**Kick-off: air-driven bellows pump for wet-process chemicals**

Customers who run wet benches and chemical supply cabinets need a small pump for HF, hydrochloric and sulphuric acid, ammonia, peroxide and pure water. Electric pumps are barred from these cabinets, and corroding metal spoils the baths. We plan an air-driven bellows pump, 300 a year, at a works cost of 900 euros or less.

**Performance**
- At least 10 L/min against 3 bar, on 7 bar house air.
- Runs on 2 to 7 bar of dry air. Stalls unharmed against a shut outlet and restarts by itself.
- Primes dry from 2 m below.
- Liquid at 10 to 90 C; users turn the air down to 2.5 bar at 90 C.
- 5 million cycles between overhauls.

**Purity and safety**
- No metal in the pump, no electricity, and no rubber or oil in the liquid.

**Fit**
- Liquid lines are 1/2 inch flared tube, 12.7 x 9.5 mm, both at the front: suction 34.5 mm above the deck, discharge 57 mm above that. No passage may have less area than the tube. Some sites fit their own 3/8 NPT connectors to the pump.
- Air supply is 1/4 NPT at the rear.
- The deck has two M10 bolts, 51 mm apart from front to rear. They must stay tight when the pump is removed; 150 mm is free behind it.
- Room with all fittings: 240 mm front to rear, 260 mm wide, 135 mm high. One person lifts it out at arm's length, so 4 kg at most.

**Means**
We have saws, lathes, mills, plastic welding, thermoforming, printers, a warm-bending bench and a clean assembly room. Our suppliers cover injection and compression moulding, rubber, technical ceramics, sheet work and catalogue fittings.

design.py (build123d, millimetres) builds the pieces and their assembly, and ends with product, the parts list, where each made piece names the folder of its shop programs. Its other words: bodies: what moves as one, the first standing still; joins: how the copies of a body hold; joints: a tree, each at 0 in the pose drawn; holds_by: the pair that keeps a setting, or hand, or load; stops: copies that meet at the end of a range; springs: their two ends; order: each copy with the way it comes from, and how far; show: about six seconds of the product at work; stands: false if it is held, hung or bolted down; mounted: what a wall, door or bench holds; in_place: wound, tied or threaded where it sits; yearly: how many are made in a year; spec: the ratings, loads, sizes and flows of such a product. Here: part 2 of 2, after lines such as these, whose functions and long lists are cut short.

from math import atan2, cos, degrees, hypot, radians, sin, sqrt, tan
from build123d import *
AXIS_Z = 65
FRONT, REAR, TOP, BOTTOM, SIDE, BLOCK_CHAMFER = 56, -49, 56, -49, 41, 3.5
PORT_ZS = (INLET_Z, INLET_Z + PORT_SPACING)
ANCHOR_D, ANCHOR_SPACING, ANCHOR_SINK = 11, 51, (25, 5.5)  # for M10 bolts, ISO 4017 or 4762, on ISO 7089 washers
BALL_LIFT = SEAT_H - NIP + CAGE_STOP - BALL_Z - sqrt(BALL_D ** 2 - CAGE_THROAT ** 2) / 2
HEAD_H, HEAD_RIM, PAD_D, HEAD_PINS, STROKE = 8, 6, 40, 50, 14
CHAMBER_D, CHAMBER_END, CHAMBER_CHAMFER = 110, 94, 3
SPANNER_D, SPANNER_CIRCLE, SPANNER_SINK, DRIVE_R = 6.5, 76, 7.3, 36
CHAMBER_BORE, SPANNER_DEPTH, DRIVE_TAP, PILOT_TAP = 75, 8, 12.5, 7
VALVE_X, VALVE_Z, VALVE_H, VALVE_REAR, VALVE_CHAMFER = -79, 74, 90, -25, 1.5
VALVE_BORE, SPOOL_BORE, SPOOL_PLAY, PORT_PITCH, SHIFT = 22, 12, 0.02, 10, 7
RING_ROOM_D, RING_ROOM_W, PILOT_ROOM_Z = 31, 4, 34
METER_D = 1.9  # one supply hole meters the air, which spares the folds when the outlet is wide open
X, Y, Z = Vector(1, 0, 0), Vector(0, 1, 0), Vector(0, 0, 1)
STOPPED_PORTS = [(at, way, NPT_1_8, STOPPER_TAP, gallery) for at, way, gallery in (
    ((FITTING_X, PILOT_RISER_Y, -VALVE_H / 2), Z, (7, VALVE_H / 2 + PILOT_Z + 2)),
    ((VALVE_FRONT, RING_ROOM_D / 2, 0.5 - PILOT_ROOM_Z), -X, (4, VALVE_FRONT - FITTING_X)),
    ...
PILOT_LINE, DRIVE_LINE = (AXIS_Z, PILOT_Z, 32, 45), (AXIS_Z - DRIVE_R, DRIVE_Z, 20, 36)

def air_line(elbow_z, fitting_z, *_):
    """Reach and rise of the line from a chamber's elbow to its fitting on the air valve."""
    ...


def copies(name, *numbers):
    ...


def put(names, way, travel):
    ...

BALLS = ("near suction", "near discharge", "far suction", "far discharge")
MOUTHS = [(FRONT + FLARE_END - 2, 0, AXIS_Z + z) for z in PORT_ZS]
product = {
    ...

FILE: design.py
    # Threaded pieces are screwed in along the way given, and O-rings are sprung into their grooves with PFPE grease
    "order": [
        {"put": ["Centre block-1"]},
        *[step for n in (1, 2, 3, 4) for step in (
            {"group": f"valve {n}", "steps": [{"put": [f"Valve seat-{n}"]}, put([f"Valve ball-{n}"], Z, 20), put([f"Valve cage-{n}"], Z, 20)]},
            put([f"@valve {n}"], Z, 90))],
        put(copies("Top plug", 1, 2), Z, 30),
        put(["Shaft bush-1"], -Y, 40),
        put(["Link shaft-1"], -Y, 120),
        put(["Shaft bush-2"], Y, 50),
        *[step for n, way in ((1, -Y), (2, Y)) for step in (
            put([f"Bellows-{n}"], way, 60),
            put([f"Pilot ring-{n}"], way, 20),
            put([f"Pilot guide-{n}"], way, 20),
            {"group": f"chamber {n}", "steps": [{"put": [f"Air chamber-{n}"]}, put([f"Pilot rod-{n}"], -way, 70), put([f"Rim ring-{n}"], -way, 10)]},
            put([f"@chamber {n}"], way, 70),
            put([f"Pilot elbow-{n}"], way, 20),
            put([f"Drive elbow-{n}"], way, 20))],
        {"group": "sleeve", "steps": [{"put": ["Sleeve-1"]}, *[put([ring], Z, 70) for ring in copies("Sleeve ring", *range(1, 7))], put(["Spool-1"], Z, 80)]},
        {"group": "air valve", "steps": [
            {"put": ["Valve body-1"]}, put(["End plug-1"], -Z, 20), put(["@sleeve"], Z, 90), put(["End plug-2"], Z, 20),
            *[put([f"Gallery stopper-{n}"], -row[1], 10) for n, row in enumerate(STOPPED_PORTS, 1)]]},
        put(["@air valve"], -X, 30),
        put(copies("Valve screw", 1, 2, 3, 4), -X, 70),
        put(copies("Muffler", 1, 2), -X, 20),
        put(copies("Straight fitting", 1, 3), -Y, 20),
        put(copies("Straight fitting", 2, 4), Y, 20),
        put(copies("Tube nut", 1, 3), -Y, 20),
        put(copies("Tube nut", 2, 4), Y, 20),
        *[put(copies("Tube nut", n, n + 1), (-X).rotate(Axis.Y, air_line(*line)[1]), 20) for n, line in ((5, PILOT_LINE), (7, DRIVE_LINE))],
        # The formed tubes are sprung into the slack nuts, which are then tightened
        {"put": copies("Pilot tube", 1, 2) + copies("Drive tube", 1, 2), "in_place": "threaded"},
        put(copies("Connector", 1, 2), X, 20),
        put(copies("Flare nut", 1, 2), X, 30),
        put(["Base-1"], X, 120),  # on site the base is bolted down first and the pump slides onto it
        put(["Lock screw-1"], Y, 30),
    ],
    "show": 2 * [step for spool, end, lifted in ((SHIFT, 1, BALLS[1:3]), (0, -1, BALLS[::3])) for step in (
        {"move": {"shift": spool, **{name: BALL_LIFT * (name in lifted) for name in BALLS}}, "seconds": 0.3},
        {"move": {"stroke": end * STROKE / 2}, "seconds": 1.2})],
    "stands": False,
    "mounted": ["Base-1"],
    "spec": {
        "size": [213, 235, 121], "bar": 7, "range_c": [5, 100], "meets": ["HF", "HCl", "H2SO4", "NH4OH", "H2O2"],
        "wetted": ["Centre block-1", "Link shaft-1", *[c for piece in ("Bellows", "Shaft bush", "Top plug", "Connector") for c in copies(piece, 1, 2)],
                   *[c for piece in ("Valve seat", "Valve ball", "Valve cage") for c in copies(piece, 1, 2, 3, 4)]],
        "mates": [*[["Centre block-1", "3/8 NPT", (FRONT, 0, AXIS_Z + z), X] for z in PORT_ZS],
                  ["Valve body-1", "1/4 NPT", (VALVE_X + VALVE_REAR, 0, VALVE_Z), -X], ["Base-1", f"holes {ANCHOR_SPACING}"],
                  *[[c, "flare 1/2"] for c in copies("Connector", 1, 2)]],
        "loads": [{"in": c, "bar": 7} for c in ("Centre block-1", "Air chamber-1", "Air chamber-2", "Valve body-1")],
        "flows": [
            # Round each ball the bore becomes a ring and four windows of no less area
            *[{"of": "acid", "bar": 7, "in": MOUTHS[0], "out": MOUTHS[1], "bore": 9.5,
               "open": dict.fromkeys(pair, BALL_LIFT), "shut": dict.fromkeys(pair, 0)} for pair in (BALLS[:2], BALLS[2:])],
            # Drives: the lines have a bore of 4, and the metering hole is the narrowest place
            *[{"of": "air", "bar": 7, "in": (VALVE_X + VALVE_REAR + 2, 0, VALVE_Z), "out": (0, s * (CHAMBER_END - DRIVE_TAP), AXIS_Z - DRIVE_R),
               "open": {"shift": fed}, "shut": {"shift": SHIFT - fed}, "bore": METER_D} for s, fed in ((-1, SHIFT), (1, 0))],
            # Pilots: from a fed chamber, at the end of its stroke, to the spool's end room
            *[{"of": "air", "bar": 7, "in": (VALVE_X + VALVE_REAR + 2, 0, VALVE_Z), "out": (VALVE_X + VALVE_BORE / 2 + 2, 0, VALVE_Z - s * PILOT_ROOM_Z),
               "open": {"shift": fed, "stroke": -s * STROKE / 2}, "shut": {"shift": fed, "stroke": 0}} for s, fed in ((-1, SHIFT), (1, 0))],
        ],
    },
}
